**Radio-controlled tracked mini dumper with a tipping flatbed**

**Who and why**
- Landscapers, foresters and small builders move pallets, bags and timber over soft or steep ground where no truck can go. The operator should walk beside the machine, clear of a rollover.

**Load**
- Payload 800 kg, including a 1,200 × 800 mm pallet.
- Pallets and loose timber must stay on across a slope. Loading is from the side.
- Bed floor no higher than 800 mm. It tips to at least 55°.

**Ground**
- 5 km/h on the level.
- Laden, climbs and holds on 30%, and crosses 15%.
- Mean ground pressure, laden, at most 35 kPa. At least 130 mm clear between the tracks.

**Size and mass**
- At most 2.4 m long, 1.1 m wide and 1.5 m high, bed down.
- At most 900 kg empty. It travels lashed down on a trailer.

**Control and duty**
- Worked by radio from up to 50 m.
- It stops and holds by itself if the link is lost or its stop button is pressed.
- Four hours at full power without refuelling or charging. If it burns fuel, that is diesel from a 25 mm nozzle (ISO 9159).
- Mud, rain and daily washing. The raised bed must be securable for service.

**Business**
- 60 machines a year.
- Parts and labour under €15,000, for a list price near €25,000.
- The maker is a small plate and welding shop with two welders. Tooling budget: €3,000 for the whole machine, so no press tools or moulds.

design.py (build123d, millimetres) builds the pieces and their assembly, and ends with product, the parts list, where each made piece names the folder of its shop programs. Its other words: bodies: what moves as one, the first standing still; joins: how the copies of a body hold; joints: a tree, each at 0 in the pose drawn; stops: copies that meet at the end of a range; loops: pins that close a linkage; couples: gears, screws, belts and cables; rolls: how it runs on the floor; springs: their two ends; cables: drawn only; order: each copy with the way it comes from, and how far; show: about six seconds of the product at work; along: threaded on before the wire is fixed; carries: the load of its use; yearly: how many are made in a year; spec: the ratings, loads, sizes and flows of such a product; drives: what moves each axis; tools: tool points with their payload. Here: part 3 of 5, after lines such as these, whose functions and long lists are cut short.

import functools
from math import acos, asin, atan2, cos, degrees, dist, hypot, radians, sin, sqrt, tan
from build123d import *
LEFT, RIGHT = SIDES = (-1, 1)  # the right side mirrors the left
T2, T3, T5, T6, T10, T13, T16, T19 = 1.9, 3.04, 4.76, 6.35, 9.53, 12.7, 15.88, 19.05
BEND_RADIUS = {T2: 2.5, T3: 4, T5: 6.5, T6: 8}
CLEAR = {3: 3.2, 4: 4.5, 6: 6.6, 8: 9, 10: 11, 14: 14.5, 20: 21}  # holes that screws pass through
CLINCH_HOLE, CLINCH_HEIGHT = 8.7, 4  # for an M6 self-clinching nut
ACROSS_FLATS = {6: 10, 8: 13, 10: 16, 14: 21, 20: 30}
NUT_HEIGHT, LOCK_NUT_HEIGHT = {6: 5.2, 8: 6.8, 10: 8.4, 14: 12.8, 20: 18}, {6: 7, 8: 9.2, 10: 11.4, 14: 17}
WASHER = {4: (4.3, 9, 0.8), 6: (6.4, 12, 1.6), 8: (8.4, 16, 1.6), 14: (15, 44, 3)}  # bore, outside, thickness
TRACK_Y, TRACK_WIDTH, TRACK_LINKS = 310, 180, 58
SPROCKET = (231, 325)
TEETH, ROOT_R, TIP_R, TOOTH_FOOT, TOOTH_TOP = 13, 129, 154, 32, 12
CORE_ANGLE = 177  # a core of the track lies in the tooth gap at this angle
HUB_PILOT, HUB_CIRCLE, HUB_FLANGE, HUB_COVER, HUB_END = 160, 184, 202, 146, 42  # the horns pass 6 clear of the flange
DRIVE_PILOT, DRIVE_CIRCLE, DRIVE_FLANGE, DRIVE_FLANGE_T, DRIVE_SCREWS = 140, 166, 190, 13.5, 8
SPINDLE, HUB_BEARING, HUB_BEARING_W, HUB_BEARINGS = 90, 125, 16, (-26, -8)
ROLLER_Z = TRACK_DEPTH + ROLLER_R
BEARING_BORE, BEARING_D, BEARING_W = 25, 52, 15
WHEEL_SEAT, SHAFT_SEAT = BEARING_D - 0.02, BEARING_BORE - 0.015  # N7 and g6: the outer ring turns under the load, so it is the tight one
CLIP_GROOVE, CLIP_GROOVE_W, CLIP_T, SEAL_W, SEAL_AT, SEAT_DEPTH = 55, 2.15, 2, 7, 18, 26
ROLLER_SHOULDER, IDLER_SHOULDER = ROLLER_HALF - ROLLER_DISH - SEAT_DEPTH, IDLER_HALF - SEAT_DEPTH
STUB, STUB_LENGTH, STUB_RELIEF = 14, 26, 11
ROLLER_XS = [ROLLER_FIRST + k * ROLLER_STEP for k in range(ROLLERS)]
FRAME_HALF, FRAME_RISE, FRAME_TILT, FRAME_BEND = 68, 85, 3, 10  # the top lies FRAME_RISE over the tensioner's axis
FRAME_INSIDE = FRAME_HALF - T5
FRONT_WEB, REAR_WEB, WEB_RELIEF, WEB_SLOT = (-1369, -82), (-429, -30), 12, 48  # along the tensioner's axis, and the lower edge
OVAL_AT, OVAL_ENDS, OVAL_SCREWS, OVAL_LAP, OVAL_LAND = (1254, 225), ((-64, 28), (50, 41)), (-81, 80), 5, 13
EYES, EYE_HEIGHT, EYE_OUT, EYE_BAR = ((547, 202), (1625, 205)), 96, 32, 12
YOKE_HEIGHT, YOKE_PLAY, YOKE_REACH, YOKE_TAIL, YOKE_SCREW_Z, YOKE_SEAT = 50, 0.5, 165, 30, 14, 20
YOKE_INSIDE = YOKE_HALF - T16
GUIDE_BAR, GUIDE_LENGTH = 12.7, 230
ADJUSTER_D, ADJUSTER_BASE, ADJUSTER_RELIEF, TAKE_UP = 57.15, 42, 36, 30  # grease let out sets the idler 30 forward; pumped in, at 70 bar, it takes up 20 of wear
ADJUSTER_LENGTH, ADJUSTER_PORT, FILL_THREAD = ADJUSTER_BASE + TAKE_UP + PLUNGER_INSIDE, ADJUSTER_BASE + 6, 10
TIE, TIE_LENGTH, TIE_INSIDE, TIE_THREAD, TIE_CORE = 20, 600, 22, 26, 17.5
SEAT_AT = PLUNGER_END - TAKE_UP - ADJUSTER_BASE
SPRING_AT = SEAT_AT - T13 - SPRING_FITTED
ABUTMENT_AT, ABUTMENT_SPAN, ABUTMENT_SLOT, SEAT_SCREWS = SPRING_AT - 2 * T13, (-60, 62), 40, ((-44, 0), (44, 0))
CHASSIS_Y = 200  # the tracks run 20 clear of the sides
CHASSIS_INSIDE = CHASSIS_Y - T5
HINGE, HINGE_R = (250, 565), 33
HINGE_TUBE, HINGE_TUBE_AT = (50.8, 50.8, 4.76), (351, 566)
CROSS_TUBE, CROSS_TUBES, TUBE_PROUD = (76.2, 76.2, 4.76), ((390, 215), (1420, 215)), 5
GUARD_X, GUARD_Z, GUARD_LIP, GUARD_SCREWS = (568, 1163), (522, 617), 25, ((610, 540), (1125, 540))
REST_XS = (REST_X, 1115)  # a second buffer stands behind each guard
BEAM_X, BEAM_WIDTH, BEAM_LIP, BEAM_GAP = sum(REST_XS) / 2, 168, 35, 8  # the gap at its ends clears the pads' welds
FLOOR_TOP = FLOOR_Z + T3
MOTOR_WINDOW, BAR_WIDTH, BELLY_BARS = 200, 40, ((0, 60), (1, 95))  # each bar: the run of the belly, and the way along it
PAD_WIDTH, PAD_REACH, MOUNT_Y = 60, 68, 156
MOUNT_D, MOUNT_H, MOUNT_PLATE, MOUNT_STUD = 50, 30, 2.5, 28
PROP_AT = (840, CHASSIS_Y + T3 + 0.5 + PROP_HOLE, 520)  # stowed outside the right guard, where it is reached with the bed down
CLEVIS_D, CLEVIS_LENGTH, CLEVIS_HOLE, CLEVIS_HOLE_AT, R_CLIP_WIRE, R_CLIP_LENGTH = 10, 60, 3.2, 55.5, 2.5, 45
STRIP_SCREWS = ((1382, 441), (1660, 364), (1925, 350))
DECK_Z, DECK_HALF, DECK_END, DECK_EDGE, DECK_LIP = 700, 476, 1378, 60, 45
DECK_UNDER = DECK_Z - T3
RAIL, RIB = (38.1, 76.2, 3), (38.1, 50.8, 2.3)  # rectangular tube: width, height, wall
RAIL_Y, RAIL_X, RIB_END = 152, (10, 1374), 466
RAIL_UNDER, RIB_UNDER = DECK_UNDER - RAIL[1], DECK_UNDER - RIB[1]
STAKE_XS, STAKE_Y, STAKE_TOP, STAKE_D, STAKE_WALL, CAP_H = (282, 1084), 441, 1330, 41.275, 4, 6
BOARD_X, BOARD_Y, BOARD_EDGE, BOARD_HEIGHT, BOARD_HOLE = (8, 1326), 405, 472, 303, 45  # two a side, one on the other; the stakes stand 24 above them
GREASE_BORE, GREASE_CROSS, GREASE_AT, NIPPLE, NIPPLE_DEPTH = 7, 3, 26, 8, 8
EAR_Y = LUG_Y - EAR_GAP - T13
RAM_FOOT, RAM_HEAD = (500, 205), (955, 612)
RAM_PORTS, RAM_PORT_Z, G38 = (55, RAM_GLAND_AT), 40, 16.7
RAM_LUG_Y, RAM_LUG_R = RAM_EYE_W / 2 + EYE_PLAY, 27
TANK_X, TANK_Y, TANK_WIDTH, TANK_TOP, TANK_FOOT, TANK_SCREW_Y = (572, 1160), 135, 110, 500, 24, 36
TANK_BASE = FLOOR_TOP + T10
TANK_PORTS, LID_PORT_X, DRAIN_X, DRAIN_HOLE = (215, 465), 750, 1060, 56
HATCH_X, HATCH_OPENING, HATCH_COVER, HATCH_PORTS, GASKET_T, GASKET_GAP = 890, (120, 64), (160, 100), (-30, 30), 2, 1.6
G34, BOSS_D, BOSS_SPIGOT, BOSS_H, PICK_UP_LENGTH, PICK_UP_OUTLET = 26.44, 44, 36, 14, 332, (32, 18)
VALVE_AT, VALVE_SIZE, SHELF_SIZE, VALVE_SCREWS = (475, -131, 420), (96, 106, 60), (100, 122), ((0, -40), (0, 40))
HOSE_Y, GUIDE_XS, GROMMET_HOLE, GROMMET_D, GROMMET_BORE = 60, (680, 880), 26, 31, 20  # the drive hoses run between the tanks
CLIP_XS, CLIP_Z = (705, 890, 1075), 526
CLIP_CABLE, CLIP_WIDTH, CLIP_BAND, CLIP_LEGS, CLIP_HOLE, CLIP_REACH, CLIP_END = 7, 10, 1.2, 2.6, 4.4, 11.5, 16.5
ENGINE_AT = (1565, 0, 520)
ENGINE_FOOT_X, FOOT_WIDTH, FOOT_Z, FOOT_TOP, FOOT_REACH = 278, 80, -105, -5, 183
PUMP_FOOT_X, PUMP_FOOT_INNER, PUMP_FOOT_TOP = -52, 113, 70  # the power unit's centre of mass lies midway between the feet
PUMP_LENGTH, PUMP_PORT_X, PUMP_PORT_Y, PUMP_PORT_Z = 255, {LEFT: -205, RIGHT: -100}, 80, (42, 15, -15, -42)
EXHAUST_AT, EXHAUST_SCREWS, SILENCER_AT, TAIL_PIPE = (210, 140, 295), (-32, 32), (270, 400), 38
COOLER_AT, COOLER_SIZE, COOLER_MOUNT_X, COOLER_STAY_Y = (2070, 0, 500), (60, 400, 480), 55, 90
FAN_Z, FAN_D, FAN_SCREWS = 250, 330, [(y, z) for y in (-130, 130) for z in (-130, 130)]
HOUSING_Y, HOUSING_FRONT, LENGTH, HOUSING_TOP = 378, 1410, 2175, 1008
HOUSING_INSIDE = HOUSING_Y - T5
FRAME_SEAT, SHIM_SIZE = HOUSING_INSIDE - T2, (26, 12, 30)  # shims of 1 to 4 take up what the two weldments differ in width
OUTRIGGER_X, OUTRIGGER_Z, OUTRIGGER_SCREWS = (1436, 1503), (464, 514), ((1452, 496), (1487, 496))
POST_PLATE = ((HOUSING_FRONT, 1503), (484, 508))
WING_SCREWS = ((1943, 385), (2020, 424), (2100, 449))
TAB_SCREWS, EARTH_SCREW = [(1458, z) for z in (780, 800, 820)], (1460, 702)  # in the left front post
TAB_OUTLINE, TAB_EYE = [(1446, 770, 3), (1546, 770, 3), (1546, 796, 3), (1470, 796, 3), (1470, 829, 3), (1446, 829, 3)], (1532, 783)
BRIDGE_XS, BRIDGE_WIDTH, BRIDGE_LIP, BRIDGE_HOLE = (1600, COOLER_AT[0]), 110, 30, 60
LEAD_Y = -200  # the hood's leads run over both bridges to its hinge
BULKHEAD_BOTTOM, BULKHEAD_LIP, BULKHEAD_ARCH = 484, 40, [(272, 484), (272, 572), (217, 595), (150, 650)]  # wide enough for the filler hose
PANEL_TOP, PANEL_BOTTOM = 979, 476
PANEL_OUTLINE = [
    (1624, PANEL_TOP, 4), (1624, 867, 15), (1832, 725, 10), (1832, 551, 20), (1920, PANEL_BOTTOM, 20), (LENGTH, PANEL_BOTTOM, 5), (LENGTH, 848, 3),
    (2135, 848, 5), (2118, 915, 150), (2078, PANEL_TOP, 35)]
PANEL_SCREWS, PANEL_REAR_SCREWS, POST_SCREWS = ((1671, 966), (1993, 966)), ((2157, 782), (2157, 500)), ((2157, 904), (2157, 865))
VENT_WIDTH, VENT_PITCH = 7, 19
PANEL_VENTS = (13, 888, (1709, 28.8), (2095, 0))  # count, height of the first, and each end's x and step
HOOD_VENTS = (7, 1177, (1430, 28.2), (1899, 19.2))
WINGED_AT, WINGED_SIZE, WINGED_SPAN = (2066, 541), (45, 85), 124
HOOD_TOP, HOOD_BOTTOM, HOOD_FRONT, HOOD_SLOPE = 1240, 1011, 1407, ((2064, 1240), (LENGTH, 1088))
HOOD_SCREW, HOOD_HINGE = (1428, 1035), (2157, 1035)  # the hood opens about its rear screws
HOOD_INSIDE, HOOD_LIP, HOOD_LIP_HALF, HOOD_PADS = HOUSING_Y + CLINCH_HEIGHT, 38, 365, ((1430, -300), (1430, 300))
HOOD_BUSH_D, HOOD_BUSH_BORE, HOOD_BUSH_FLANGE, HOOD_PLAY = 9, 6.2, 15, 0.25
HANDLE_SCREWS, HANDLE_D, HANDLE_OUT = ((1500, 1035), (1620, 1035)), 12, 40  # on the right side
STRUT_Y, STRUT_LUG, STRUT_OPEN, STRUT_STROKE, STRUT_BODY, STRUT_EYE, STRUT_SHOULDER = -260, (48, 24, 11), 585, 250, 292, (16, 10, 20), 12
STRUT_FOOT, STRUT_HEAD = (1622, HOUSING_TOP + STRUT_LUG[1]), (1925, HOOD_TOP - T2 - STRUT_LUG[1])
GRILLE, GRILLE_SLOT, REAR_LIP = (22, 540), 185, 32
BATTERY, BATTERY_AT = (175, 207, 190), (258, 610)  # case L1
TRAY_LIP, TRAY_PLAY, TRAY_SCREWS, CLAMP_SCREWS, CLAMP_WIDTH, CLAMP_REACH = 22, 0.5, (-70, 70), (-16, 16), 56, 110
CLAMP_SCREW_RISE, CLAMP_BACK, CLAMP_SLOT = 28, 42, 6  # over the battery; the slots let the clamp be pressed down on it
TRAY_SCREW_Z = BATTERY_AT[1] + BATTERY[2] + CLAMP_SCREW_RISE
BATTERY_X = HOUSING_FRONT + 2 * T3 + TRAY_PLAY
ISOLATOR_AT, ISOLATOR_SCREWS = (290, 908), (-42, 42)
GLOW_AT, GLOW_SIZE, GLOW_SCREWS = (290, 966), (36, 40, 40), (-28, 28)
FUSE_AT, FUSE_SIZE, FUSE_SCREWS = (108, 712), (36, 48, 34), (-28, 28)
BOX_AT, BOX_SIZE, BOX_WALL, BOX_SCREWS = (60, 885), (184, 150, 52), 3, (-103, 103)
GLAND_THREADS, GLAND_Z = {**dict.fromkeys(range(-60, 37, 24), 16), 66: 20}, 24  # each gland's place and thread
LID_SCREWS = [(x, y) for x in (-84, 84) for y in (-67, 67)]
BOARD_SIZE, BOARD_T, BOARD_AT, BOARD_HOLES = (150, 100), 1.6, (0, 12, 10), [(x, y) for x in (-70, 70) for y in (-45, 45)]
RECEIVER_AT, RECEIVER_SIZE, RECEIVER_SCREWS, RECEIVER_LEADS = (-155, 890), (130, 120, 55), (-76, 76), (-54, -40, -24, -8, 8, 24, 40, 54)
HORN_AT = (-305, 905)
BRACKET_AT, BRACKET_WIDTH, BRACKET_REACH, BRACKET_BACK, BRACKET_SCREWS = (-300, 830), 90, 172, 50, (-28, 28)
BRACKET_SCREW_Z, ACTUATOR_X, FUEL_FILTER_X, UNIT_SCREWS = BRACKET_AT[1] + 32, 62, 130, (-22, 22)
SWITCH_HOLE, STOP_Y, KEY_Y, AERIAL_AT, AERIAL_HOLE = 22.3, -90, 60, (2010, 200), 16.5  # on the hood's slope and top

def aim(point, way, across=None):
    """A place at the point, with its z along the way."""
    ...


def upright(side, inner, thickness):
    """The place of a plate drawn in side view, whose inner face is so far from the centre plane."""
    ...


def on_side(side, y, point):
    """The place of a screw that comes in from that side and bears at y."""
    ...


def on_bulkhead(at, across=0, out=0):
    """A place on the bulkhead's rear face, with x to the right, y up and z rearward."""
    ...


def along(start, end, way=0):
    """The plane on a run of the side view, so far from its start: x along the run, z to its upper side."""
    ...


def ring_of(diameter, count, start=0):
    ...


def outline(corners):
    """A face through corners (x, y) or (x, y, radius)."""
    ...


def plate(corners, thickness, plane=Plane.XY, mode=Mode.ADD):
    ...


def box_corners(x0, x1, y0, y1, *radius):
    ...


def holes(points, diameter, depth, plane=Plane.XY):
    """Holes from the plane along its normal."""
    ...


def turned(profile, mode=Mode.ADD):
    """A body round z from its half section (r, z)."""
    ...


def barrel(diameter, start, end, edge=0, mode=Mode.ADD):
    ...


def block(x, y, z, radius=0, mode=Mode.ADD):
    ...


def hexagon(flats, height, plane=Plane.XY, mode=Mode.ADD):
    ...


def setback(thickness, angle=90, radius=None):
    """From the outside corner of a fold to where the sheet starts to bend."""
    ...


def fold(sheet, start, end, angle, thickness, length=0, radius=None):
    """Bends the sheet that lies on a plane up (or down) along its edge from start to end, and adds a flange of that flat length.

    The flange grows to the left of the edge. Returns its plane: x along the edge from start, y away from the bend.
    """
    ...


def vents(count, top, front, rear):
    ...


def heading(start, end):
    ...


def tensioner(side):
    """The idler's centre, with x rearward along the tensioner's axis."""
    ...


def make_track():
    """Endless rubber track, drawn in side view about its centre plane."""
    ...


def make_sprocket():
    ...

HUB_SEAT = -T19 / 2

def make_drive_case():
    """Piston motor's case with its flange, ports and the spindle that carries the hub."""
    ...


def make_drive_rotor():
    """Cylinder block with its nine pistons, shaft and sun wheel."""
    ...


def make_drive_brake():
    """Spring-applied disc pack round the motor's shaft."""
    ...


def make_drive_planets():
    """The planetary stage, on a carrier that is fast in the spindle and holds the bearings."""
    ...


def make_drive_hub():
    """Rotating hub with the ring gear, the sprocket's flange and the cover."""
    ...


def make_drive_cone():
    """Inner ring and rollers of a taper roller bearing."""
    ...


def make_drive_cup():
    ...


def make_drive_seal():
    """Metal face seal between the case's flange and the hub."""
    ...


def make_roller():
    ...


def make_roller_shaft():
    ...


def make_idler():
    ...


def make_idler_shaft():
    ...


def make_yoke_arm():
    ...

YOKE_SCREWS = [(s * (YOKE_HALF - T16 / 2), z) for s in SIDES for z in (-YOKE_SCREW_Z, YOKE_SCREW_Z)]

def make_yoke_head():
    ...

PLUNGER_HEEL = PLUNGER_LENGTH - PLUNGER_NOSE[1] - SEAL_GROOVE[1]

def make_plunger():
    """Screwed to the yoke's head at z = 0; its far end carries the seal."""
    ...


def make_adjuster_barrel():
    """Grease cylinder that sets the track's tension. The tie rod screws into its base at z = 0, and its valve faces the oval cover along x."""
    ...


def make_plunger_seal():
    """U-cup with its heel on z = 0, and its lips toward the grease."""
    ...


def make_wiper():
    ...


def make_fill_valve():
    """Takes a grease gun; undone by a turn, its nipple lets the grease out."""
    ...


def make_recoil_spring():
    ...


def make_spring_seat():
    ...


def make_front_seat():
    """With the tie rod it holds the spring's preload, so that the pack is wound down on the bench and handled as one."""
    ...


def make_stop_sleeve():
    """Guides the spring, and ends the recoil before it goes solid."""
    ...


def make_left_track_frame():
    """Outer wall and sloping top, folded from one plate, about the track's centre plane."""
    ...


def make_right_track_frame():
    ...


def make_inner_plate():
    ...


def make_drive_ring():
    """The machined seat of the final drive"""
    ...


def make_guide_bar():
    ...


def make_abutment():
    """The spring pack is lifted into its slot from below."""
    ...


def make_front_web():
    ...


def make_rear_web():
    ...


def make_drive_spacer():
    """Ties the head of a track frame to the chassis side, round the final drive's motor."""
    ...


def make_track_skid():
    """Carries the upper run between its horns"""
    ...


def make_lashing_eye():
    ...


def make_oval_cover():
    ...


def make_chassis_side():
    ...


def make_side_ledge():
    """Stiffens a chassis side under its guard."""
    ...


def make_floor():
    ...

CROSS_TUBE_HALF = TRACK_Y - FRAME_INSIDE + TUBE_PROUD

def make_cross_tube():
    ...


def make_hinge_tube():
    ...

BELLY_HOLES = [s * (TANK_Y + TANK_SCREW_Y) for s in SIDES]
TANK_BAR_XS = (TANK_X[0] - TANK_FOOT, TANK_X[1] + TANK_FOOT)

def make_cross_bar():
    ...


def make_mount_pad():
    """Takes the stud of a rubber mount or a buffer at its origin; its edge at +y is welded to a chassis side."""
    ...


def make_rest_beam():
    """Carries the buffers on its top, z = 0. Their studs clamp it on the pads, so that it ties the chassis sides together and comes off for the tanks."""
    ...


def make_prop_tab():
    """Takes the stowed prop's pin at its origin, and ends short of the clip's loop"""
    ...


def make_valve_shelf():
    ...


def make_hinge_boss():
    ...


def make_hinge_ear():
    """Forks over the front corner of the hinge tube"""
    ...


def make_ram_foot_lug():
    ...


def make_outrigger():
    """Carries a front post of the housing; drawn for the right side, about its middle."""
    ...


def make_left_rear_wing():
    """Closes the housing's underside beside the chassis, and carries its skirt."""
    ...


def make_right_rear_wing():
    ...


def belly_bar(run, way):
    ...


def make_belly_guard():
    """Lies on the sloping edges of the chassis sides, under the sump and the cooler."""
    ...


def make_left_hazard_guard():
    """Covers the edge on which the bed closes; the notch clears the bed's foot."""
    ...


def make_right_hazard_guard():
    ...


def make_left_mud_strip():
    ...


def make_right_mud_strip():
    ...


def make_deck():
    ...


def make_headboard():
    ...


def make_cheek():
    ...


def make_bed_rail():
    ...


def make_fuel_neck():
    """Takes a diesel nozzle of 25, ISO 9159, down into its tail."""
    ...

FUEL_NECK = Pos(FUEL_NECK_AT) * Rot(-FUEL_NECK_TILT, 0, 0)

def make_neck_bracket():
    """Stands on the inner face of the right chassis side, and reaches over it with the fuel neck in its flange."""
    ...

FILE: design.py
def make_post_plate():
    """Lies under the two screws at a front post's foot."""
    with BuildPart() as part:
        plate(box_corners(*POST_PLATE[0], *POST_PLATE[1], 4), T3)
        holes(OUTRIGGER_SCREWS, CLEAR[8], T3)
    return part.part


def make_post_tab():
    """A bright eye behind the left front post."""
    with BuildPart() as part:
        plate(TAB_OUTLINE, T5)
        holes(TAB_SCREWS, 6, T5)
        holes([TAB_EYE], CLEAR[10], T5)
    return part.part


BULKHEAD_NUTS = [
    *[(BATTERY_AT[0] + y, TRAY_SCREW_Z) for y in CLAMP_SCREWS + TRAY_SCREWS],
    *[(BRACKET_AT[0] + y, BRACKET_SCREW_Z) for y in BRACKET_SCREWS], *[(ISOLATOR_AT[0] + y, ISOLATOR_AT[1]) for y in ISOLATOR_SCREWS],
    *[(BOX_AT[0] + y, BOX_AT[1]) for y in BOX_SCREWS], *[(RECEIVER_AT[0] + y, RECEIVER_AT[1]) for y in RECEIVER_SCREWS],
    *[(FUSE_AT[0] + y, FUSE_AT[1]) for y in FUSE_SCREWS], *[(GLOW_AT[0] + y, GLOW_AT[1]) for y in GLOW_SCREWS], HORN_AT]


def make_bulkhead():
    sheet, top = Plane.YZ.offset(HOUSING_FRONT), HOUSING_TOP - setback(T3)
    right = [(HOUSING_INSIDE, top), (HOUSING_INSIDE, BULKHEAD_BOTTOM), *[(y, z, 10) for y, z in BULKHEAD_ARCH]]
    with BuildPart() as part:
        plate(right + [(-y, *rest) for y, *rest in reversed(right)], T3, sheet)
        fold(sheet, (-HOUSING_INSIDE, top), (HOUSING_INSIDE, top), 90, T3, BULKHEAD_LIP - setback(T3))
        holes(BULKHEAD_NUTS, CLINCH_HOLE, T3, sheet)
    return part.part


def make_bridge():
    half = BRIDGE_WIDTH / 2 - setback(T3)
    with BuildPart() as part:
        plate(box_corners(-half, half, -HOUSING_INSIDE, HOUSING_INSIDE), T3)
        for way in SIDES:
            fold(Plane.XY, (way * half, way * HOUSING_INSIDE), (way * half, -way * HOUSING_INSIDE), -90, T3, BRIDGE_LIP - setback(T3))
        holes([(0, side * COOLER_STAY_Y) for side in SIDES], CLEAR[8], T3)
        holes([(0, 0)], BRIDGE_HOLE, T3)
        holes([(0, LEAD_Y + CLIP_REACH)], 4, T3)
    return part.part


def make_side_panel():
    (width, height), tip = WINGED_SIZE, WINGED_SPAN / 2
    with BuildSketch() as winged:  # an upright opening whose middle hangs on two webs, with a wing at each side
        RectangleRounded(width, height, 12)
        RectangleRounded(width - 20, height - 20, 4, mode=Mode.SUBTRACT)
        Rectangle(5, height, mode=Mode.SUBTRACT)
        for way in SIDES:
            add(outline([(way * 20, 16), (way * tip, 16), (way * (tip - 16), -8), (way * 20, -8)]))
    with BuildPart() as part:
        with BuildSketch():
            add(outline(PANEL_OUTLINE))
            add(vents(*PANEL_VENTS), mode=Mode.SUBTRACT)
            with Locations(WINGED_AT):
                add(winged.sketch, mode=Mode.SUBTRACT)
        extrude(amount=T2)
        holes(PANEL_SCREWS + PANEL_REAR_SCREWS, CLEAR[6], T2)
    return part.part


def make_rear_panel():
    """Grille behind the cooler"""
    sheet, half = Plane.YZ.offset(LENGTH - T2), HOUSING_INSIDE - setback(T2)
    with BuildPart() as part:
        with BuildSketch(sheet):
            add(outline(box_corners(-half, half, PANEL_BOTTOM + 2, HOUSING_TOP)))
            with Locations(*[(side * (GRILLE_SLOT / 2 + 8), GRILLE[1] + k * VENT_PITCH) for side in SIDES for k in range(GRILLE[0])]):
                SlotOverall(GRILLE_SLOT, VENT_WIDTH + 3, mode=Mode.SUBTRACT)
            with Locations((SILENCER_AT[0], ENGINE_AT[2] + SILENCER_AT[1])):
                Circle(TAIL_PIPE / 2 + 10, mode=Mode.SUBTRACT)
        extrude(amount=T2)
        fold(sheet, (half, HOUSING_TOP), (half, PANEL_BOTTOM + 2), -90, T2, REAR_LIP - setback(T2))
        fold(sheet, (-half, PANEL_BOTTOM + 2), (-half, HOUSING_TOP), -90, T2, REAR_LIP - setback(T2))
        for side in SIDES:
            holes(PANEL_REAR_SCREWS + POST_SCREWS, CLINCH_HOLE, T2, Plane(upright(side, HOUSING_INSIDE - T2, T2)))
    return part.part


def on_hood_slope(y):
    """A place on the middle of the hood's rear slope, with z outward."""
    return along(*HOOD_SLOPE, dist(*HOOD_SLOPE) / 2).location * Pos(0, y)


def make_hood():
    """Top, sides, front and rear slope folded from one blank, with open corner seams.

    The lip under its front rests on two pads; its rear wall is narrow enough to swing in between the side frames.
    """
    sheet, back, slope = Plane.XY.offset(HOOD_TOP - T2), setback(T2), heading(*HOOD_SLOPE)
    x0, x1, half, top = HOOD_FRONT + back, HOOD_SLOPE[0][0] - setback(T2, slope), HOOD_INSIDE + T2 - back, HOOD_TOP - back
    wide, rear_back = HOOD_INSIDE - 0.4, setback(T2, 90 + slope)
    ends = ((x0, -1, -90, top - HOOD_BOTTOM - back, -90, HOOD_LIP - back),
            (x1, 1, slope, dist(*HOOD_SLOPE) - setback(T2, slope) - rear_back, -90 - slope, HOOD_SLOPE[1][1] - HOOD_BOTTOM - rear_back))
    with BuildPart() as part:
        plate(box_corners(x0, x1, -half, half), T2, sheet)
        fold(sheet, (x0 + 2, half), (x1 - 2, half), -90, T2)
        fold(sheet, (x1 - 2, -half), (x0 + 2, -half), -90, T2)
        for side in SIDES:
            wall = Plane(upright(side, HOOD_INSIDE, T2))
            plate([(HOOD_FRONT, top), (HOOD_FRONT, HOOD_BOTTOM), (LENGTH, HOOD_BOTTOM, 5), (*HOOD_SLOPE[1], 5), (HOOD_SLOPE[0][0] + back / tan(radians(-slope)), top)], T2, wall)
            extrude(wall * vents(*HOOD_VENTS), T2, mode=Mode.SUBTRACT)
            holes([HOOD_SCREW, *HANDLE_SCREWS] if side == RIGHT else [HOOD_SCREW], CLEAR[6], T2, wall)
            holes([HOOD_HINGE], HOOD_BUSH_D + 0.3, T2, wall)
        for x, way, angle, length, last_angle, last_length in ends:
            flange = fold(sheet, (x, way * (half - 2)), (x, -way * (half - 2)), angle, T2, 4)
            flange = Plane(flange.location * Pos(half - 2, 0))
            plate(box_corners(-wide, wide, 4, length), T2, flange)
            fold(flange, (-HOOD_LIP_HALF, length), (HOOD_LIP_HALF, length), last_angle, T2, last_length)
        for y in (STOP_Y, KEY_Y):
            holes([(0, 0)], SWITCH_HOLE, T2, Plane(on_hood_slope(y)).offset(-T2))
        holes([AERIAL_AT], AERIAL_HOLE, T2, sheet)
    return part.part


HOOD_BUSH_LENGTH = CLINCH_HEIGHT + T2 + HOOD_PLAY


def make_hood_bush():
    """Screwed tight to a side frame; the hood turns on it, between its flange and a washer"""
    flange = CLINCH_HEIGHT - HOOD_PLAY
    with BuildPart() as part:
        turned([(HOOD_BUSH_BORE / 2, 0), (HOOD_BUSH_FLANGE / 2, 0), (HOOD_BUSH_FLANGE / 2, flange), (HOOD_BUSH_D / 2, flange), (HOOD_BUSH_D / 2, HOOD_BUSH_LENGTH),
                (HOOD_BUSH_BORE / 2, HOOD_BUSH_LENGTH)])
    return part.part


def make_strut_lug():
    """Drawn about the strut's pin, with its foot toward -y"""
    width, rise, head = STRUT_LUG
    with BuildPart() as part:
        plate([(-width / 2, -rise), (width / 2, -rise), (head, head, 8), (-head, head, 8)], T5)
        holes([(0, 0)], 6.2, T5)
    return part.part


def strut_eye(x, way):
    d, width, neck = STRUT_EYE
    barrel(d, (x, -width / 2, 0), (x, width / 2, 0))
    block(sorted((x, x + way * neck)), (-width / 2, width / 2), (-0.4 * d, 0.4 * d))
    barrel(8.1, (x, -width, 0), (x, width, 0), mode=Mode.SUBTRACT)


def make_strut_tube():
    """With its eye at the origin; the rod's guide ends the stroke."""
    neck = STRUT_EYE[2]
    end = neck + STRUT_BODY
    with BuildPart() as part:
        barrel(18, (neck, 0, 0), (end, 0, 0), 1.5)
        barrel(15, (neck + 4, 0, 0), (end - 20, 0, 0), mode=Mode.SUBTRACT)
        barrel(8.1, (end - 20, 0, 0), (end, 0, 0), mode=Mode.SUBTRACT)
        strut_eye(0, 1)
    return part.part


def make_strut_rod():
    """Drawn fully out, with its piston at the tube's guide."""
    guide = STRUT_EYE[2] + STRUT_BODY - 20
    with BuildPart() as part:
        barrel(14.9, (guide - 12, 0, 0), (guide, 0, 0))
        barrel(8, (guide, 0, 0), (STRUT_OPEN - STRUT_EYE[2], 0, 0))
        strut_eye(STRUT_OPEN, -1)
    return part.part


def make_hood_handle():
    half = dist(*HANDLE_SCREWS) / 2
    with BuildPart() as part:
        with BuildLine(Plane.XZ):
            FilletPolyline((-half, 0), (-half, HANDLE_OUT), (half, HANDLE_OUT), (half, 0), radius=18)
        with BuildSketch(Plane((-half, 0, 0))):
            Circle(HANDLE_D / 2)
        sweep()
        holes([(-half, 0), (half, 0)], 6, 14)
    return part.part


def make_hood_pad():
    with BuildPart() as part:
        turned([(0, 0), (10, 0), (8.4, -3), (0, -3)])
    return part.part


# ---------------------------------------------------------------- electrics

def make_battery_tray():
    """Hangs by its back on the bulkhead's face, x = 0; the battery's seat is z = 0."""
    sheet, back, radius = Plane.XY.offset(-T3), setback(T3), BEND_RADIUS[T3]
    half, end = BATTERY[1] / 2 + TRAY_PLAY - radius, T3 + BATTERY[0] + 2 * TRAY_PLAY - radius
    with BuildPart() as part:
        plate(box_corners(back, end, -half, half), T3, sheet)
        fold(sheet, (back, 2 - half), (back, half - 2), 90, T3, BATTERY[2] + CLAMP_BACK - radius)
        fold(sheet, (end, half - 2), (end, 2 - half), 90, T3, TRAY_LIP - back)
        fold(sheet, (back + 2, half), (end - 2, half), 90, T3, TRAY_LIP - back)
        fold(sheet, (end - 2, -half), (back + 2, -half), 90, T3, TRAY_LIP - back)
        holes([(y, BATTERY[2] + CLAMP_SCREW_RISE) for y in CLAMP_SCREWS + TRAY_SCREWS], CLEAR[6], T3, Plane.YZ)
    return part.part


def wall_angle(width, reach, back):
    """An angle whose foot lies on z = 0 and whose back stands on x = 0."""
    edge = setback(T3)
    plate([(edge, -width / 2), (reach, -width / 2, 8), (reach, width / 2, 8), (edge, width / 2)], T3)
    fold(Plane.XY, (edge, -width / 2), (edge, width / 2), 90, T3, back - edge)


def make_battery_clamp():
    with BuildPart() as part:
        wall_angle(CLAMP_WIDTH, CLAMP_REACH, CLAMP_BACK)
        with BuildSketch(Plane.YZ):
            with Locations(*[(y, CLAMP_SCREW_RISE) for y in CLAMP_SCREWS]):
                SlotCenterToCenter(CLAMP_SLOT, CLEAR[6], rotation=90)
        extrude(amount=T3, mode=Mode.SUBTRACT)
    return part.part


def make_filter_bracket():
    with BuildPart() as part:
        wall_angle(BRACKET_WIDTH, BRACKET_REACH, BRACKET_BACK)
        holes([(y, BRACKET_SCREW_Z - BRACKET_AT[1]) for y in BRACKET_SCREWS], CLEAR[6], T3, Plane.YZ)
        holes([(x, y) for x in (ACTUATOR_X, FUEL_FILTER_X) for y in UNIT_SCREWS], CLEAR[6], T3)
    return part.part


BATTERY_POSTS = {"plus": (140, -78), "minus": (140, 78)}


def make_battery():
    length, width, height = BATTERY
    with BuildPart() as part:
        block((0, length), (-width / 2, width / 2), (0, height), 5)
        for x, y in BATTERY_POSTS.values():
            barrel(18, (x, y, height), (x, y, height + 20))
            block((x - 14, x + 14), (y - 12, y + 12), (height + 4, height + 16), 2)  # terminal clamps
    return part.part


def lugs_at(places, thickness=4):
    """The mounting strap of a unit that is screwed to the bulkhead."""
    plate(box_corners(places[0] - 10, places[1] + 10, -12, 12, 8), thickness)
    holes([(x, 0) for x in places], CLEAR[6], thickness)


def make_isolator():
    with BuildPart() as part:
        lugs_at(ISOLATOR_SCREWS)
        block((-30, 30), (-32, 32), (0, 48), 4)
        barrel(48, (0, 0, 48), (0, 0, 58), 2)
        block((-6, 6), (-26, 26), (56, 78), 4)
        for way in SIDES:
            barrel(14, (-16, way * 14, 30), (-42, way * 14 + way * 8, 30))  # studs
    return part.part


def make_fuse_holder():
    width, height, depth = FUSE_SIZE
    with BuildPart() as part:
        lugs_at(FUSE_SCREWS)
        block((-width / 2, width / 2), (-height / 2, height / 2), (0, depth), 2)
    return part.part


def make_glow_relay():
    width, height, depth = GLOW_SIZE
    with BuildPart() as part:
        lugs_at(GLOW_SCREWS)
        block((-width / 2, width / 2), (-height / 2, height / 2), (0, depth), 2)
        block((2, 14), (-14, 14), (depth - 2, depth + 8), 1)  # the fuse's cap
    return part.part

def make_relay_box():
    length, width, depth = BOX_SIZE
    with BuildPart() as part:
        plate(box_corners(-length / 2, length / 2, -width / 2, width / 2, 8), depth)
        plate(box_corners(BOX_WALL - length / 2, length / 2 - BOX_WALL, BOX_WALL - width / 2, width / 2 - BOX_WALL, 5), depth, Plane.XY.offset(4), Mode.SUBTRACT)
        lugs_at(BOX_SCREWS)
        for x, y in LID_SCREWS:
            barrel(12, (x, y, 0), (x, y, depth))
        bosses = [(BOARD_AT[0] + x, BOARD_AT[1] + y) for x, y in BOARD_HOLES]
        for x, y in bosses:
            barrel(7, (x, y, 0), (x, y, BOARD_AT[2]))
        holes(bosses, 3, 8, Plane.XY.offset(BOARD_AT[2] - 8))
        holes(LID_SCREWS, 4, 12, Plane.XY.offset(depth - 12))
        for x, d in GLAND_THREADS.items():
            holes([(x, GLAND_Z)], d, BOX_WALL, Plane.XZ.offset(width / 2 - BOX_WALL))
    return part.part


def make_relay_box_lid():
    length, width, _ = BOX_SIZE
    with BuildPart() as part:
        plate(box_corners(-length / 2, length / 2, -width / 2, width / 2, 8), 4)
        holes(LID_SCREWS, CLEAR[4], 4)
    return part.part


def make_relay_board():
    with BuildPart() as part:
        with BuildSketch():
            Rectangle(*BOARD_SIZE)
        extrude(amount=BOARD_T)
        holes(BOARD_HOLES, CLEAR[3], BOARD_T)
    return part.part


def make_gland(d):
    bore, flats, dome = {16: (9, 19, 10.6), 20: (13, 24, 12.5)}[d]
    with BuildPart() as part:
        turned([(0, -8), (d / 2, -8), (d / 2, 0), (d / 2 - 0.4, 0), (d / 2 - 0.4, 5.5), (dome, 5.5), (dome, 19), (dome - 3, 25), (0, 25)])
        hexagon(flats, 3.5)
        holes([(0, 0)], bore, 33, Plane.XY.offset(-8))
    return part.part


def make_receiver():
    length, width, depth = RECEIVER_SIZE
    with BuildPart() as part:
        lugs_at(RECEIVER_SCREWS)
        block((-length / 2, length / 2), (-width / 2, width / 2), (0, depth), 5)
        for way in SIDES:  # two keyed plugs, with four cables in each back shell and the latch toward the hand
            plate(box_corners(way * 31 - 29, way * 31 + 29, 16, 44, 4), 18, Plane.XZ.offset(width / 2))
            block(sorted((way * 24, way * 40)), (-width / 2 - 14, -width / 2 - 2), (44, 49))
        barrel(10, (40, width / 2, 45), (40, width / 2 + 12, 45))  # aerial socket
    return part.part


def make_horn():
    with BuildPart() as part:
        plate(box_corners(-10, 10, -10, 56, 6), 4)
        barrel(30, (0, 50, 2), (0, 50, 20))
        barrel(72, (0, 50, 18), (0, 50, 42), 5)
        holes([(0, 0)], CLEAR[6], 4)
    return part.part


def make_throttle_actuator():
    with BuildPart() as part:
        block((-28, 28), (-34, 34), (0, 38), 4)
        barrel(12, (28, 0, 24), (44, 0, 24))
        holes([(0, y) for y in UNIT_SCREWS], 6, 12)
    return part.part


def make_fuel_filter():
    with BuildPart() as part:
        block((-30, 30), (-32, 32), (-28, 0), 4)
        barrel(62, (0, 0, -135), (0, 0, -28), 8)
        barrel(68, (0, 0, -66), (0, 0, -40), 2)
        for way in SIDES:
            barrel(10, (way * 30, 0, -15), (way * 44, 0, -15))
        holes([(0, y) for y in UNIT_SCREWS], 6, 12, Plane.XY.offset(-12))
    return part.part


def make_aerial():
    with BuildPart() as part:
        turned([(0, -14), (8, -14), (8, 0), (24, 0), (22, 14, 6), (7, 18), (5, 58, 4), (0, 58)])
    return part.part


def make_aerial_nut():
    with BuildPart() as part:
        hexagon(22, 6)
        holes([(0, 0)], 16, 6)
    return part.part


def make_stop_body():
    with BuildPart() as part:
        turned([(0, -13), (11, -13), (11, 0), (14.75, 0), (14.75, 11, 1.2), (9.2, 11), (9.2, 4), (0, 4)])
    return part.part


def make_stop_nut():
    with BuildPart() as part:
        turned(box_corners(11, 14.5, -T2 - 6, -T2))
        holes(ring_of(29, 12), 2.9, 6, Plane.XY.offset(-T2 - 6))
    return part.part


def make_stop_contacts():
    with BuildPart() as part:
        plate(box_corners(-14.75, 14.75, -14.75, 14.75, 2), 6, Plane.XY.offset(-19))
        for way in SIDES:
            block(sorted((way * 0.15, way * 9.85)), (-19, 19), (-47, -19))
    return part.part


def make_stop_head():
    with BuildPart() as part:
        turned([(0, 10), (9, 10), (9, 20), (20, 20, 1.5), (20, 39, 9.5), (0, 39)])
    return part.part


def make_key_switch():
    """Comes through the panel from behind, with its key in."""
    with BuildPart() as part:
        turned([(0, -47), (16, -47, 2), (16, -T2), (11, -T2), (11, 9), (9, 9), (9, 11), (0, 11)])
        plate([(-4, 11), (4, 11), (10, 22, 4), (10, 40, 6), (-10, 40, 6), (-10, 22, 4)], 2.4, Plane.XZ.offset(-1.2))
    return part.part


def make_key_bezel():
    with BuildPart() as part:
        turned([(11, 0), (15, 0), (15, 5), (13, 7), (11, 7)])
        holes(ring_of(30, 12), 2.4, 7)
    return part.part


# ---------------------------------------------------------------- standard parts

def shank(d, length):
    turned([(0, 0), (d / 2, 0), (d / 2, 0.6 - length), (d / 2 - 0.6, -length), (0, -length)])


def make_socket_screw(d, length):
    head, key = {3: (5.5, 2.5), 4: (7, 3), 6: (10, 5), 8: (13, 6), 10: (16, 8)}[d]
    with BuildPart() as part:
        shank(d, length)
        turned([(0, 0), (head / 2, 0), (head / 2, 0.9 * d), (head / 2 - 0.1 * d, d), (0, d)])
        hexagon(key, 0.55 * d, Plane.XY.offset(0.45 * d), Mode.SUBTRACT)
    return part.part


def make_button_screw(d, length):
    head, height, key = {4: (7.6, 2.2, 2.5), 6: (10.5, 3.3, 4), 8: (14, 4.4, 5)}[d]
    with BuildPart() as part:
        shank(d, length)
        turned([(0, 0), (head / 2, 0), (head / 2, 0.15 * height), (0.4 * head, 0.8 * height, 0.3 * d), (0.25 * head, height), (0, height)])
        hexagon(key, 0.6 * height, Plane.XY.offset(0.4 * height), Mode.SUBTRACT)
    return part.part


def chamfered_hexagon(d, height):
    flats = ACROSS_FLATS[d]
    hexagon(flats, height)
    edge = 0.062 * flats
    turned([(0, 0), (flats / 2, 0), (0.6 * flats, 1.3 * edge), (0.6 * flats, height - 1.3 * edge), (flats / 2, height), (0, height)], Mode.INTERSECT)


def make_hex_bolt(d, length):
    with BuildPart() as part:
        chamfered_hexagon(d, {6: 4, 8: 5.3, 10: 6.4}[d])
        shank(d, length)
    return part.part


def make_nut(d, locking=False):
    with BuildPart() as part:
        chamfered_hexagon(d, NUT_HEIGHT[d])
        if locking:
            turned([(0, NUT_HEIGHT[d]), (0.47 * ACROSS_FLATS[d], NUT_HEIGHT[d]), (0.4 * ACROSS_FLATS[d], LOCK_NUT_HEIGHT[d]), (0, LOCK_NUT_HEIGHT[d])])
        holes([(0, 0)], d, 2 * d)
    return part.part


def make_clinch_nut():
    with BuildPart() as part:
        turned([(3, -0.9), (CLINCH_HOLE / 2, -0.9), (CLINCH_HOLE / 2, 0), (5.5, 0), (5.5, CLINCH_HEIGHT), (3, CLINCH_HEIGHT)])
    return part.part


def make_washer(d):
    bore, outside, thickness = WASHER[d]
    with BuildPart() as part:
        turned(box_corners(bore / 2, outside / 2, 0, thickness))
    return part.part


def make_wing_screw(length):
    with BuildPart() as part:
        shank(6, length)
        turned([(0, 0), (6.5, 0), (5.5, 8), (0, 8)])
        for way in SIDES:
            plate([(0, 1), (way * 6, 1), (way * 16.5, 8, 5), (way * 16.5, 17, 5), (way * 8, 17, 3), (0, 6)], 3, Plane.XZ.offset(-1.5))
    return part.part


def make_shoulder_screw():
    """ISO 7379; its shoulder seats on z = 0."""
    with BuildPart() as part:
        shank(6, 11)
        turned([(0, 0), (4, 0), (4, STRUT_SHOULDER), (6.5, STRUT_SHOULDER), (6.5, STRUT_SHOULDER + 5), (6, STRUT_SHOULDER + 5.5), (0, STRUT_SHOULDER + 5.5)])
        hexagon(4, 3.3, Plane.XY.offset(STRUT_SHOULDER + 2.2), Mode.SUBTRACT)
    return part.part


def make_clevis_pin():
    r = CLEVIS_D / 2
    with BuildPart() as part:
        turned([(0, -CLEVIS_LENGTH), (r - 0.8, -CLEVIS_LENGTH), (r, 2 - CLEVIS_LENGTH), (r, 0), (9, 0), (9, 3), (8, 4), (0, 4)])
        barrel(CLEVIS_HOLE, (0, -CLEVIS_D, -CLEVIS_HOLE_AT), (0, CLEVIS_D, -CLEVIS_HOLE_AT), mode=Mode.SUBTRACT)
    return part.part


def make_r_clip():
    """Its straight leg lies on the x axis, and the other is sprung round the pin."""
    grip, loop, bend, y = (CLEVIS_D + R_CLIP_WIRE) / 2, 2.4 * R_CLIP_WIRE, 2 * R_CLIP_WIRE, 3.2 * R_CLIP_WIRE
    x = sqrt((grip + bend) ** 2 - y ** 2)
    back = -x - sqrt((bend + loop) ** 2 - (y - loop) ** 2)
    turn, hug, tip = loop / (loop + bend), grip / (grip + bend), R_CLIP_LENGTH + back - loop - R_CLIP_WIRE / 2
    with BuildPart() as part:
        with BuildLine() as wire:
            last = Line((tip, 0), (back, 0))
            for point in ((back - turn * (x + back), loop + turn * (y - loop)), (-hug * x, hug * y), (hug * x, hug * y), (x + 0.77 * bend, y - 0.64 * bend)):
                last = TangentArc(last @ 1, point, tangent=last % 1)
        with BuildSketch(Plane((tip, 0, 0), z_dir=(-1, 0, 0))):
            Circle(R_CLIP_WIRE / 2)
        sweep(path=wire.line)
    return part.part


def make_tie_rod():
    with BuildPart() as part:
        shank(TIE, TIE_LENGTH)
    return part.part


def make_bearing_inner_ring():
    with BuildPart() as part:
        turned(box_corners(BEARING_BORE / 2, 16.8, 0, BEARING_W))
    return part.part


def make_bearing_outer_ring():
    with BuildPart() as part:
        turned(box_corners(17.1, BEARING_D / 2, 0, BEARING_W))
    return part.part


def make_circlip():
    r = CLIP_GROOVE / 2
    with BuildPart() as part:
        with BuildSketch():
            Circle(r)
            with Locations((0, -1)):
                Circle(r - 3.8, mode=Mode.SUBTRACT)
            for way in SIDES:
                with Locations((way * 6.3, 4.4 - r)):
                    Circle(3.2)
                    Circle(1.25, mode=Mode.SUBTRACT)
            Rectangle(7.6, 2 * r, align=(Align.CENTER, Align.MAX), mode=Mode.SUBTRACT)
        extrude(amount=CLIP_T)
    return part.part


def make_shaft_seal():
    lip, rim = SHAFT_SEAT / 2, BEARING_D / 2
    with BuildPart() as part:
        turned([(rim, 0.7), (rim, SEAL_W), (lip + 1.5, SEAL_W), (lip, SEAL_W - 0.7), (lip + 1.5, 4.5), (lip, 2), (lip + 1.6, 0.4), (lip + 3, 1),
                (lip + 3, 5), (rim - 2.5, 5), (rim - 2.5, 0), (rim - 0.7, 0)])
    return part.part


def nipple_head(z):
    """The cone head that a grease gun takes, DIN 71412."""
    turned([(r, z + rise) for r, rise in ((0, 0), (3, 0), (2.45, 1.4), (2.45, 2.8), (3.25, 3.8), (3.25, 4.9), (1.6, 7.5), (0, 7.5))])


def make_grease_nipple():
    with BuildPart() as part:
        shank(NIPPLE, 5.5)
        hexagon(9, 3)
        nipple_head(3)
    return part.part


# ---------------------------------------------------------------- where the copies stand

FLIP = Rot(180, 0, 0)
ENDS = (Location(), FLIP)
ALONG_X = Plane.YZ.location
DRIVES = [on_side(side, TRACK_Y, SPROCKET) for side in SIDES]
HUBS = [DRIVES[0], DRIVES[1] * Rot(0, 0, -2 * (CORE_ANGLE + 180 / TEETH) % (360 / TEETH))]  # the teeth of both sides stand in line
HUB_RINGS = [Pos(0, 0, HUB_BEARINGS[0]), Pos(0, 0, HUB_BEARINGS[1] + HUB_BEARING_W) * FLIP]
ROLLER_AXES = [on_side(side, TRACK_Y, (x, ROLLER_Z)) for side in SIDES for x in ROLLER_XS]
TENSIONERS = [tensioner(side) for side in SIDES]
IDLER_AXES = [place * Rot(90, 0, 0) for place in TENSIONERS]
ROLLER_SEATS = [axis * end * Pos(0, 0, ROLLER_SHOULDER) for axis in ROLLER_AXES for end in ENDS]
IDLER_SEATS = [axis * end * Pos(0, 0, IDLER_SHOULDER) for axis in IDLER_AXES for end in ENDS]
WHEEL_SEATS = ROLLER_SEATS + IDLER_SEATS
ROLLER_ENDS = [axis * end * Pos(0, 0, FRAME_HALF) for axis in ROLLER_AXES for end in ENDS]
TIE_AXES = [place * ALONG_X for place in TENSIONERS]
ADJUSTERS = [axis * Pos(0, 0, SEAT_AT) * Rot(0, 0, turn) for axis, turn in zip(TIE_AXES, (180, 0))]
# One nut clamps the rear seat to the adjuster; a jammed pair holds the spring's preload at the front seat.
TIE_NUTS = (SEAT_AT - T13 - NUT_HEIGHT[TIE], *[SPRING_AT - T13 - k * NUT_HEIGHT[TIE] for k in (1, 2)])
OVAL_POINTS = [(OVAL_AT[0] + x, OVAL_AT[1]) for x in OVAL_SCREWS]

ENGINE = Pos(ENGINE_AT)
PUMP = ENGINE * Pos(-T13, 0, 0)
GEAR_PUMP = PUMP * Pos(-PUMP_LENGTH, 0, 0)
HALF_TURN = {LEFT: Rot(0, 0, 180), RIGHT: Location()}
FEET = [ENGINE * Pos(ENGINE_FOOT_X, 0, 0) * HALF_TURN[side] for side in SIDES]
MOUNT_TOPS = [*[(ENGINE_AT[0] + x, ENGINE_AT[2] + FOOT_Z) for x in (PUMP_FOOT_X, ENGINE_FOOT_X)], (COOLER_AT[0] + COOLER_MOUNT_X, COOLER_AT[2])]
MOUNTS = [Pos(x, side * MOUNT_Y, z - MOUNT_H) * HALF_TURN[side] for side in SIDES for x, z in MOUNT_TOPS]
BEAM_TOP = RAIL_UNDER - T19 - MOUNT_H
BUFFERS = [Pos(x, side * MOUNT_Y, BEAM_TOP) * HALF_TURN[side] for side in SIDES for x in REST_XS]
PADS = [*[mount * Pos(0, 0, -T10) for mount in MOUNTS], *[buffer * Pos(0, 0, -T5 - T10) for buffer in BUFFERS]]
PROP = Pos(PROP_AT) * HALF_TURN[LEFT]
FRAME_POINTS = OUTRIGGER_SCREWS + WING_SCREWS
FRAME_HEADS = [on_side(side, HOUSING_Y + T3 * (point in OUTRIGGER_SCREWS), point) for side in SIDES for point in FRAME_POINTS]
FRAME_BACKS = [on_side(side, FRAME_SEAT - (T6 if point in OUTRIGGER_SCREWS else T5), point) * FLIP for side in SIDES for point in FRAME_POINTS]
EARTH_STUD = on_side(LEFT, HOUSING_INSIDE, EARTH_SCREW) * FLIP
STRUT = Pos(0, STRUT_Y, 0) * along(STRUT_HEAD, STRUT_FOOT).location
STRUT_DRAWN = dist(STRUT_FOOT, STRUT_HEAD)
STRUT_PINS = [on_side(LEFT, -STRUT_Y - STRUT_SHOULDER / 2, point) for point in (STRUT_FOOT, STRUT_HEAD)]
HANDLE = on_side(RIGHT, HOOD_INSIDE + T2, ((HANDLE_SCREWS[0][0] + HANDLE_SCREWS[1][0]) / 2, HANDLE_SCREWS[0][1]))
SOCKETS = [Pos(x, side * STAKE_Y, DECK_UNDER) * HALF_TURN[way] for x, way in zip(STAKE_XS, SIDES) for side in SIDES]  # their x points away from the rib
SOCKET_PLATES = [aim((x, side * STAKE_Y, RIB_UNDER - T5 / 2), (0, 0, way * side), (way, 0, 0)) for x, way in zip(STAKE_XS, SIDES) for side in SIDES]
BOARDS = [Pos(0, 0, DECK_Z + (row + 0.5) * BOARD_HEIGHT) * turn for row in (0, 1) for turn in ENDS]
FAN = aim((COOLER_AT[0] - COOLER_SIZE[0] / 2, 0, COOLER_AT[2] + FAN_Z), (-1, 0, 0), (0, 1, 0))

RAM = along(RAM_FOOT, RAM_HEAD).location
PORT_ELBOWS = [RAM * Pos(x, 0, RAM_PORT_Z) * Rot(0, 0, turn) for x, turn in zip(RAM_PORTS, (0, 180))]
PINS = [*[on_side(side, EAR_Y, HINGE) for side in SIDES], *[on_side(LEFT, -RAM_LUG_Y - T13, at) for at in (RAM_FOOT, RAM_HEAD)]]
KEEPERS = [pin * Rot(0, 0, turn) * Pos(0, 0, -T5) for pin, turn in zip(PINS, (0, 180, -90, 180))]

TANKS = [Pos(0, side * TANK_Y, 0) for side in SIDES]  # oil on the left, fuel on the right
OIL_TANK, FUEL_TANK = TANKS
HATCHES = [tank * Pos(HATCH_X, 0, TANK_TOP + GASKET_GAP) for tank in TANKS]
LOW_PORT, HIGH_PORT = [Pos(TANK_X[1], 0, z) * ALONG_X for z in TANK_PORTS]
LID_PORT, DRAIN_PORT = Pos(LID_PORT_X, 0, TANK_TOP), Pos(DRAIN_X, 0, TANK_BASE) * FLIP
TANK_BOSSES = {
    "suction": OIL_TANK * LOW_PORT, "sight glass": OIL_TANK * HIGH_PORT, "filter": OIL_TANK * LID_PORT, "oil drain": OIL_TANK * DRAIN_PORT,
    "fuel return": FUEL_TANK * LOW_PORT, "sender": FUEL_TANK * LID_PORT, "fuel drain": FUEL_TANK * DRAIN_PORT,
    "pick-up": HATCHES[1] * Pos(HATCH_PORTS[0], 0, T3), "breather": HATCHES[1] * Pos(HATCH_PORTS[1], 0, T3)}
TANK_MOUTHS = {port: boss * Pos(0, 0, BOSS_H) for port, boss in TANK_BOSSES.items()}
OIL_NECK = HATCHES[0] * Pos(0, 0, T3)

GUIDES = [aim((x, side * (TANK_Y - TANK_WIDTH / 2), SPROCKET[1]), (1, 0, 0), (0, -side, 0)) for side in SIDES for x in GUIDE_XS]
CLIPS = [aim((x, -CHASSIS_INSIDE, CLIP_Z), (0, 1, 0), (0, 0, -1)) for x in CLIP_XS]
CLIPS += [Pos(x, LEAD_Y, HOUSING_TOP) * Rot(0, 0, 90) for x in BRIDGE_XS]

BOX = on_bulkhead(BOX_AT)
GLANDS = [BOX * Pos(x, -BOX_SIZE[1] / 2, GLAND_Z) * Rot(90, 0, 0) for x in GLAND_THREADS]
BRACKET = Pos(HOUSING_FRONT + T3, *BRACKET_AT)
BATTERY_PLACE = Pos(BATTERY_X, *BATTERY_AT)
STOP, KEY = on_hood_slope(STOP_Y), on_hood_slope(KEY_Y)
BULKHEAD_GRIPS = [2 * T3] * 2 + [T3] * 4 + [4] * 11  # what each screw in the bulkhead clamps
BULKHEAD_SCREWS = [on_bulkhead(at, out=grip) for at, grip in zip(BULKHEAD_NUTS, BULKHEAD_GRIPS)]


def copies(piece, places):
    return [place * piece for place in places]


def both_sides(inner, thickness, place=Location()):
    return [upright(side, inner, thickness) * place for side in SIDES]


def screwed_from_sides(y, points):
    return [on_side(side, y, point) for side in SIDES for point in points]


def clinched_inside(y, points):
    return [place * FLIP for place in screwed_from_sides(y, points)]


def across(y, x, z):
    """A tube that runs to the left from y."""
    return Plane.XZ.offset(-y).location * Pos(x, z)


if __name__ == "__main__":
    assembly = Compound(children=[
        Location() * make_floor(),  # Floor-1
        *copies(make_chassis_side(), both_sides(CHASSIS_INSIDE, T5)),  # Chassis side
        *copies(make_clinch_nut(), clinched_inside(CHASSIS_INSIDE, GUARD_SCREWS + STRIP_SCREWS)),  # Chassis nut
        *copies(make_cross_tube(), [across(CROSS_TUBE_HALF, *at) for at in CROSS_TUBES]),  # Cross tube
        across(CHASSIS_INSIDE, *HINGE_TUBE_AT) * Rot(0, 0, 45) * make_hinge_tube(),  # Hinge tube-1
        *copies(make_cross_bar(), [*[Pos(x, 0, FLOOR_TOP) for x in TANK_BAR_XS], *[belly_bar(*bar).location for bar in BELLY_BARS]]),  # Cross bar
        *copies(make_mount_pad(), PADS),  # Mount pad
        *copies(make_side_ledge(), both_sides(CHASSIS_Y, T6)),  # Side ledge
        Pos(PROP_AT) * Pos(0, 0, -T10) * make_prop_tab(),  # Prop tab-1
        Location() * make_neck_bracket(),  # Neck bracket-1
        FUEL_NECK * make_fuel_neck(),  # Fuel neck-1
        Pos(BEAM_X, 0, BEAM_TOP) * make_rest_beam(),  # Rest beam-1
        Pos(VALVE_AT) * Pos(0, 0, -T10) * make_valve_shelf(),  # Valve shelf-1
        *copies(make_hinge_boss(), screwed_from_sides(CHASSIS_Y, [HINGE])),  # Hinge boss
        *copies(make_hinge_ear(), both_sides(EAR_Y, T13)),  # Hinge ear
        *copies(make_ram_foot_lug(), both_sides(RAM_LUG_Y, T13)),  # Ram foot lug
        *copies(make_outrigger(), [Pos(sum(OUTRIGGER_X) / 2, 0, OUTRIGGER_Z[0]) * HALF_TURN[side] for side in SIDES]),  # Outrigger
        Location() * make_left_rear_wing(),  # Left rear wing-1
        Location() * make_right_rear_wing(),  # Right rear wing-1
        Location() * make_belly_guard(),  # Belly guard-1
        *copies(make_hex_bolt(6, 12), [belly_bar(*bar).location * Pos(0, y, -T3) * FLIP for bar in BELLY_BARS for y in BELLY_HOLES]),  # Belly bolt
        Location() * make_left_hazard_guard(),  # Left hazard guard-1
        Location() * make_right_hazard_guard(),  # Right hazard guard-1
        *copies(make_button_screw(6, 12), screwed_from_sides(CHASSIS_Y + T3, GUARD_SCREWS)),  # Guard screw
        Location() * make_left_mud_strip(),  # Left mud strip-1
        Location() * make_right_mud_strip(),  # Right mud strip-1
        *copies(make_button_screw(6, 12), screwed_from_sides(CHASSIS_Y + T2, STRIP_SCREWS)),  # Strip screw

        Pos(0, -TRACK_Y, 0) * make_left_track_frame(),  # Left track frame-1
        Pos(0, TRACK_Y, 0) * make_right_track_frame(),  # Right track frame-1
        *copies(make_inner_plate(), both_sides(TRACK_Y - FRAME_HALF, T5)),  # Inner plate
        *copies(make_drive_spacer(), screwed_from_sides(CHASSIS_Y, [SPROCKET])),  # Drive spacer
        *copies(make_drive_ring(), [drive * Pos(0, 0, -FRAME_INSIDE) for drive in DRIVES]),  # Drive ring
        *copies(make_guide_bar(), [place * Pos(YOKE_TAIL - GUIDE_LENGTH / 2, side * wall * (FRAME_INSIDE - GUIDE_BAR / 2), up * (YOKE_HEIGHT / 2 + YOKE_PLAY + GUIDE_BAR / 2))
                                   for side, place in zip(SIDES, TENSIONERS) for wall in (-1, 1) for up in (-1, 1)]),  # Guide bar
        *copies(make_abutment(), [axis * Pos(0, 0, ABUTMENT_AT) for axis in TIE_AXES]),  # Abutment
        *copies(make_front_web(), [axis * Pos(0, 0, FRONT_WEB[0]) for axis in TIE_AXES]),  # Front web
        *copies(make_rear_web(), [axis * Pos(0, 0, REAR_WEB[0]) for axis in TIE_AXES]),  # Rear web
        *copies(make_track_skid(), both_sides(TRACK_Y - T16 / 2, T16)),  # Track skid
        *copies(make_lashing_eye(), [aim((x, side * (TRACK_Y + FRAME_HALF), z), (side, 0, 0), (0, side, 0)) * Pos(0, 0, -T10 / 2) for side in SIDES for x, z in EYES]),  # Lashing eye
        *copies(make_oval_cover(), both_sides(TRACK_Y + FRAME_HALF, T3, Pos(*OVAL_AT))),  # Oval cover
        *copies(make_button_screw(6, 12), screwed_from_sides(TRACK_Y + FRAME_HALF + T3, OVAL_POINTS)),  # Cover screw
        *copies(make_clinch_nut(), clinched_inside(TRACK_Y + FRAME_INSIDE, OVAL_POINTS)),  # Cover nut

        *copies(make_roller(), ROLLER_AXES),  # Roller
        *copies(make_roller_shaft(), ROLLER_AXES),  # Roller shaft
        *copies(make_washer(STUB), ROLLER_ENDS),  # Roller washer
        *copies(make_nut(STUB, True), [end * Pos(0, 0, WASHER[STUB][2]) for end in ROLLER_ENDS]),  # Roller nut
        *copies(make_idler(), IDLER_AXES),  # Idler
        *copies(make_idler_shaft(), IDLER_AXES),  # Idler shaft
        *copies(make_bearing_inner_ring(), ROLLER_SEATS),  # Bearing inner ring
        *copies(make_bearing_outer_ring(), ROLLER_SEATS),  # Bearing outer ring
        *copies(make_bearing_inner_ring(), IDLER_SEATS),  # Idler bearing inner ring
        *copies(make_bearing_outer_ring(), IDLER_SEATS),  # Idler bearing outer ring
        *copies(make_circlip(), [seat * Pos(0, 0, BEARING_W + 0.05) for seat in WHEEL_SEATS]),  # Circlip
        *copies(make_shaft_seal(), [seat * Pos(0, 0, SEAL_AT) for seat in WHEEL_SEATS]),  # Shaft seal
        *copies(make_yoke_arm(), [place * arm for place in TENSIONERS for arm in both_sides(YOKE_INSIDE, T16)]),  # Yoke arm
        *copies(make_yoke_head(), [axis * Pos(0, 0, -YOKE_REACH - T19) for axis in TIE_AXES]),  # Yoke head
        *copies(make_socket_screw(8, 35), [axis * Pos(x, y, -YOKE_REACH - T19) * FLIP for axis in TIE_AXES for x, y in YOKE_SCREWS]),  # Yoke screw
        *copies(make_plunger(), [axis * Pos(0, 0, -YOKE_REACH - T19) * FLIP for axis in TIE_AXES]),  # Plunger
        *copies(make_socket_screw(10, 35), [axis * Pos(0, 0, -YOKE_REACH) for axis in TIE_AXES]),  # Plunger screw
        *copies(make_adjuster_barrel(), ADJUSTERS),  # Adjuster barrel
        *copies(make_plunger_seal(), [axis * Pos(0, 0, -YOKE_REACH - T19 - PLUNGER_HEEL) * FLIP for axis in TIE_AXES]),  # Plunger seal
        *copies(make_wiper(), [place * Pos(0, 0, ADJUSTER_LENGTH) * FLIP for place in ADJUSTERS]),  # Wiper
        *copies(make_fill_valve(), [place * Pos(ADJUSTER_D / 2, 0, ADJUSTER_PORT) * ALONG_X for place in ADJUSTERS]),  # Fill valve
        *copies(make_recoil_spring(), [axis * Pos(0, 0, SPRING_AT) for axis in TIE_AXES]),  # Recoil spring
        *copies(make_spring_seat(), [axis * Pos(0, 0, SEAT_AT - T13) for axis in TIE_AXES]),  # Spring seat
        *copies(make_front_seat(), [axis * Pos(0, 0, SPRING_AT - T13) for axis in TIE_AXES]),  # Front seat
        *copies(make_socket_screw(8, 20), [axis * Pos(x, y, ABUTMENT_AT) * FLIP for axis in TIE_AXES for x, y in SEAT_SCREWS]),  # Seat screw
        *copies(make_stop_sleeve(), [axis * Pos(0, 0, SPRING_AT) for axis in TIE_AXES]),  # Stop sleeve
        *copies(make_tie_rod(), [axis * Pos(0, 0, SEAT_AT + TIE_INSIDE) for axis in TIE_AXES]),  # Tie rod
        *copies(make_nut(TIE), [axis * Pos(0, 0, at) for axis in TIE_AXES for at in TIE_NUTS]),  # Tie rod nut

        *copies(make_drive_case(), DRIVES),  # Drive case
        *copies(make_drive_rotor(), DRIVES),  # Drive rotor
        *copies(make_drive_brake(), DRIVES),  # Drive brake
        *copies(make_drive_planets(), DRIVES),  # Drive planets
        *copies(make_drive_seal(), DRIVES),  # Drive face seal
        *copies(make_drive_cone(), [drive * ring for drive in DRIVES for ring in HUB_RINGS]),  # Drive bearing cone
        *copies(make_drive_cup(), [drive * ring for drive in DRIVES for ring in HUB_RINGS]),  # Drive bearing cup
        *copies(make_drive_hub(), HUBS),  # Drive hub
        *copies(make_socket_screw(10, 25), [drive * Pos(x, y, -FRAME_INSIDE) * FLIP for drive in DRIVES for x, y in ring_of(DRIVE_CIRCLE, DRIVE_SCREWS, 22.5)]),  # Drive screw
        *copies(make_sprocket(), [hub * Pos(0, 0, HUB_SEAT) for hub in HUBS]),  # Sprocket
        *copies(make_socket_screw(10, 35), [hub * Pos(x, y, HUB_SEAT + T19) for hub in HUBS for x, y in ring_of(HUB_CIRCLE, DRIVE_SCREWS)]),  # Sprocket screw
        *copies(make_track(), [Plane.XZ.offset(-side * TRACK_Y).location for side in SIDES]),  # Track

        Location() * make_deck(),  # Deck-1
        Location() * make_headboard(),  # Headboard-1
        *copies(make_cheek(), both_sides(DECK_HALF, T3)),  # Cheek
        *copies(make_bed_rail(), [Pos(RAIL_X[0], side * RAIL_Y, DECK_UNDER - RAIL[1] / 2) * ALONG_X for side in SIDES]),  # Bed rail
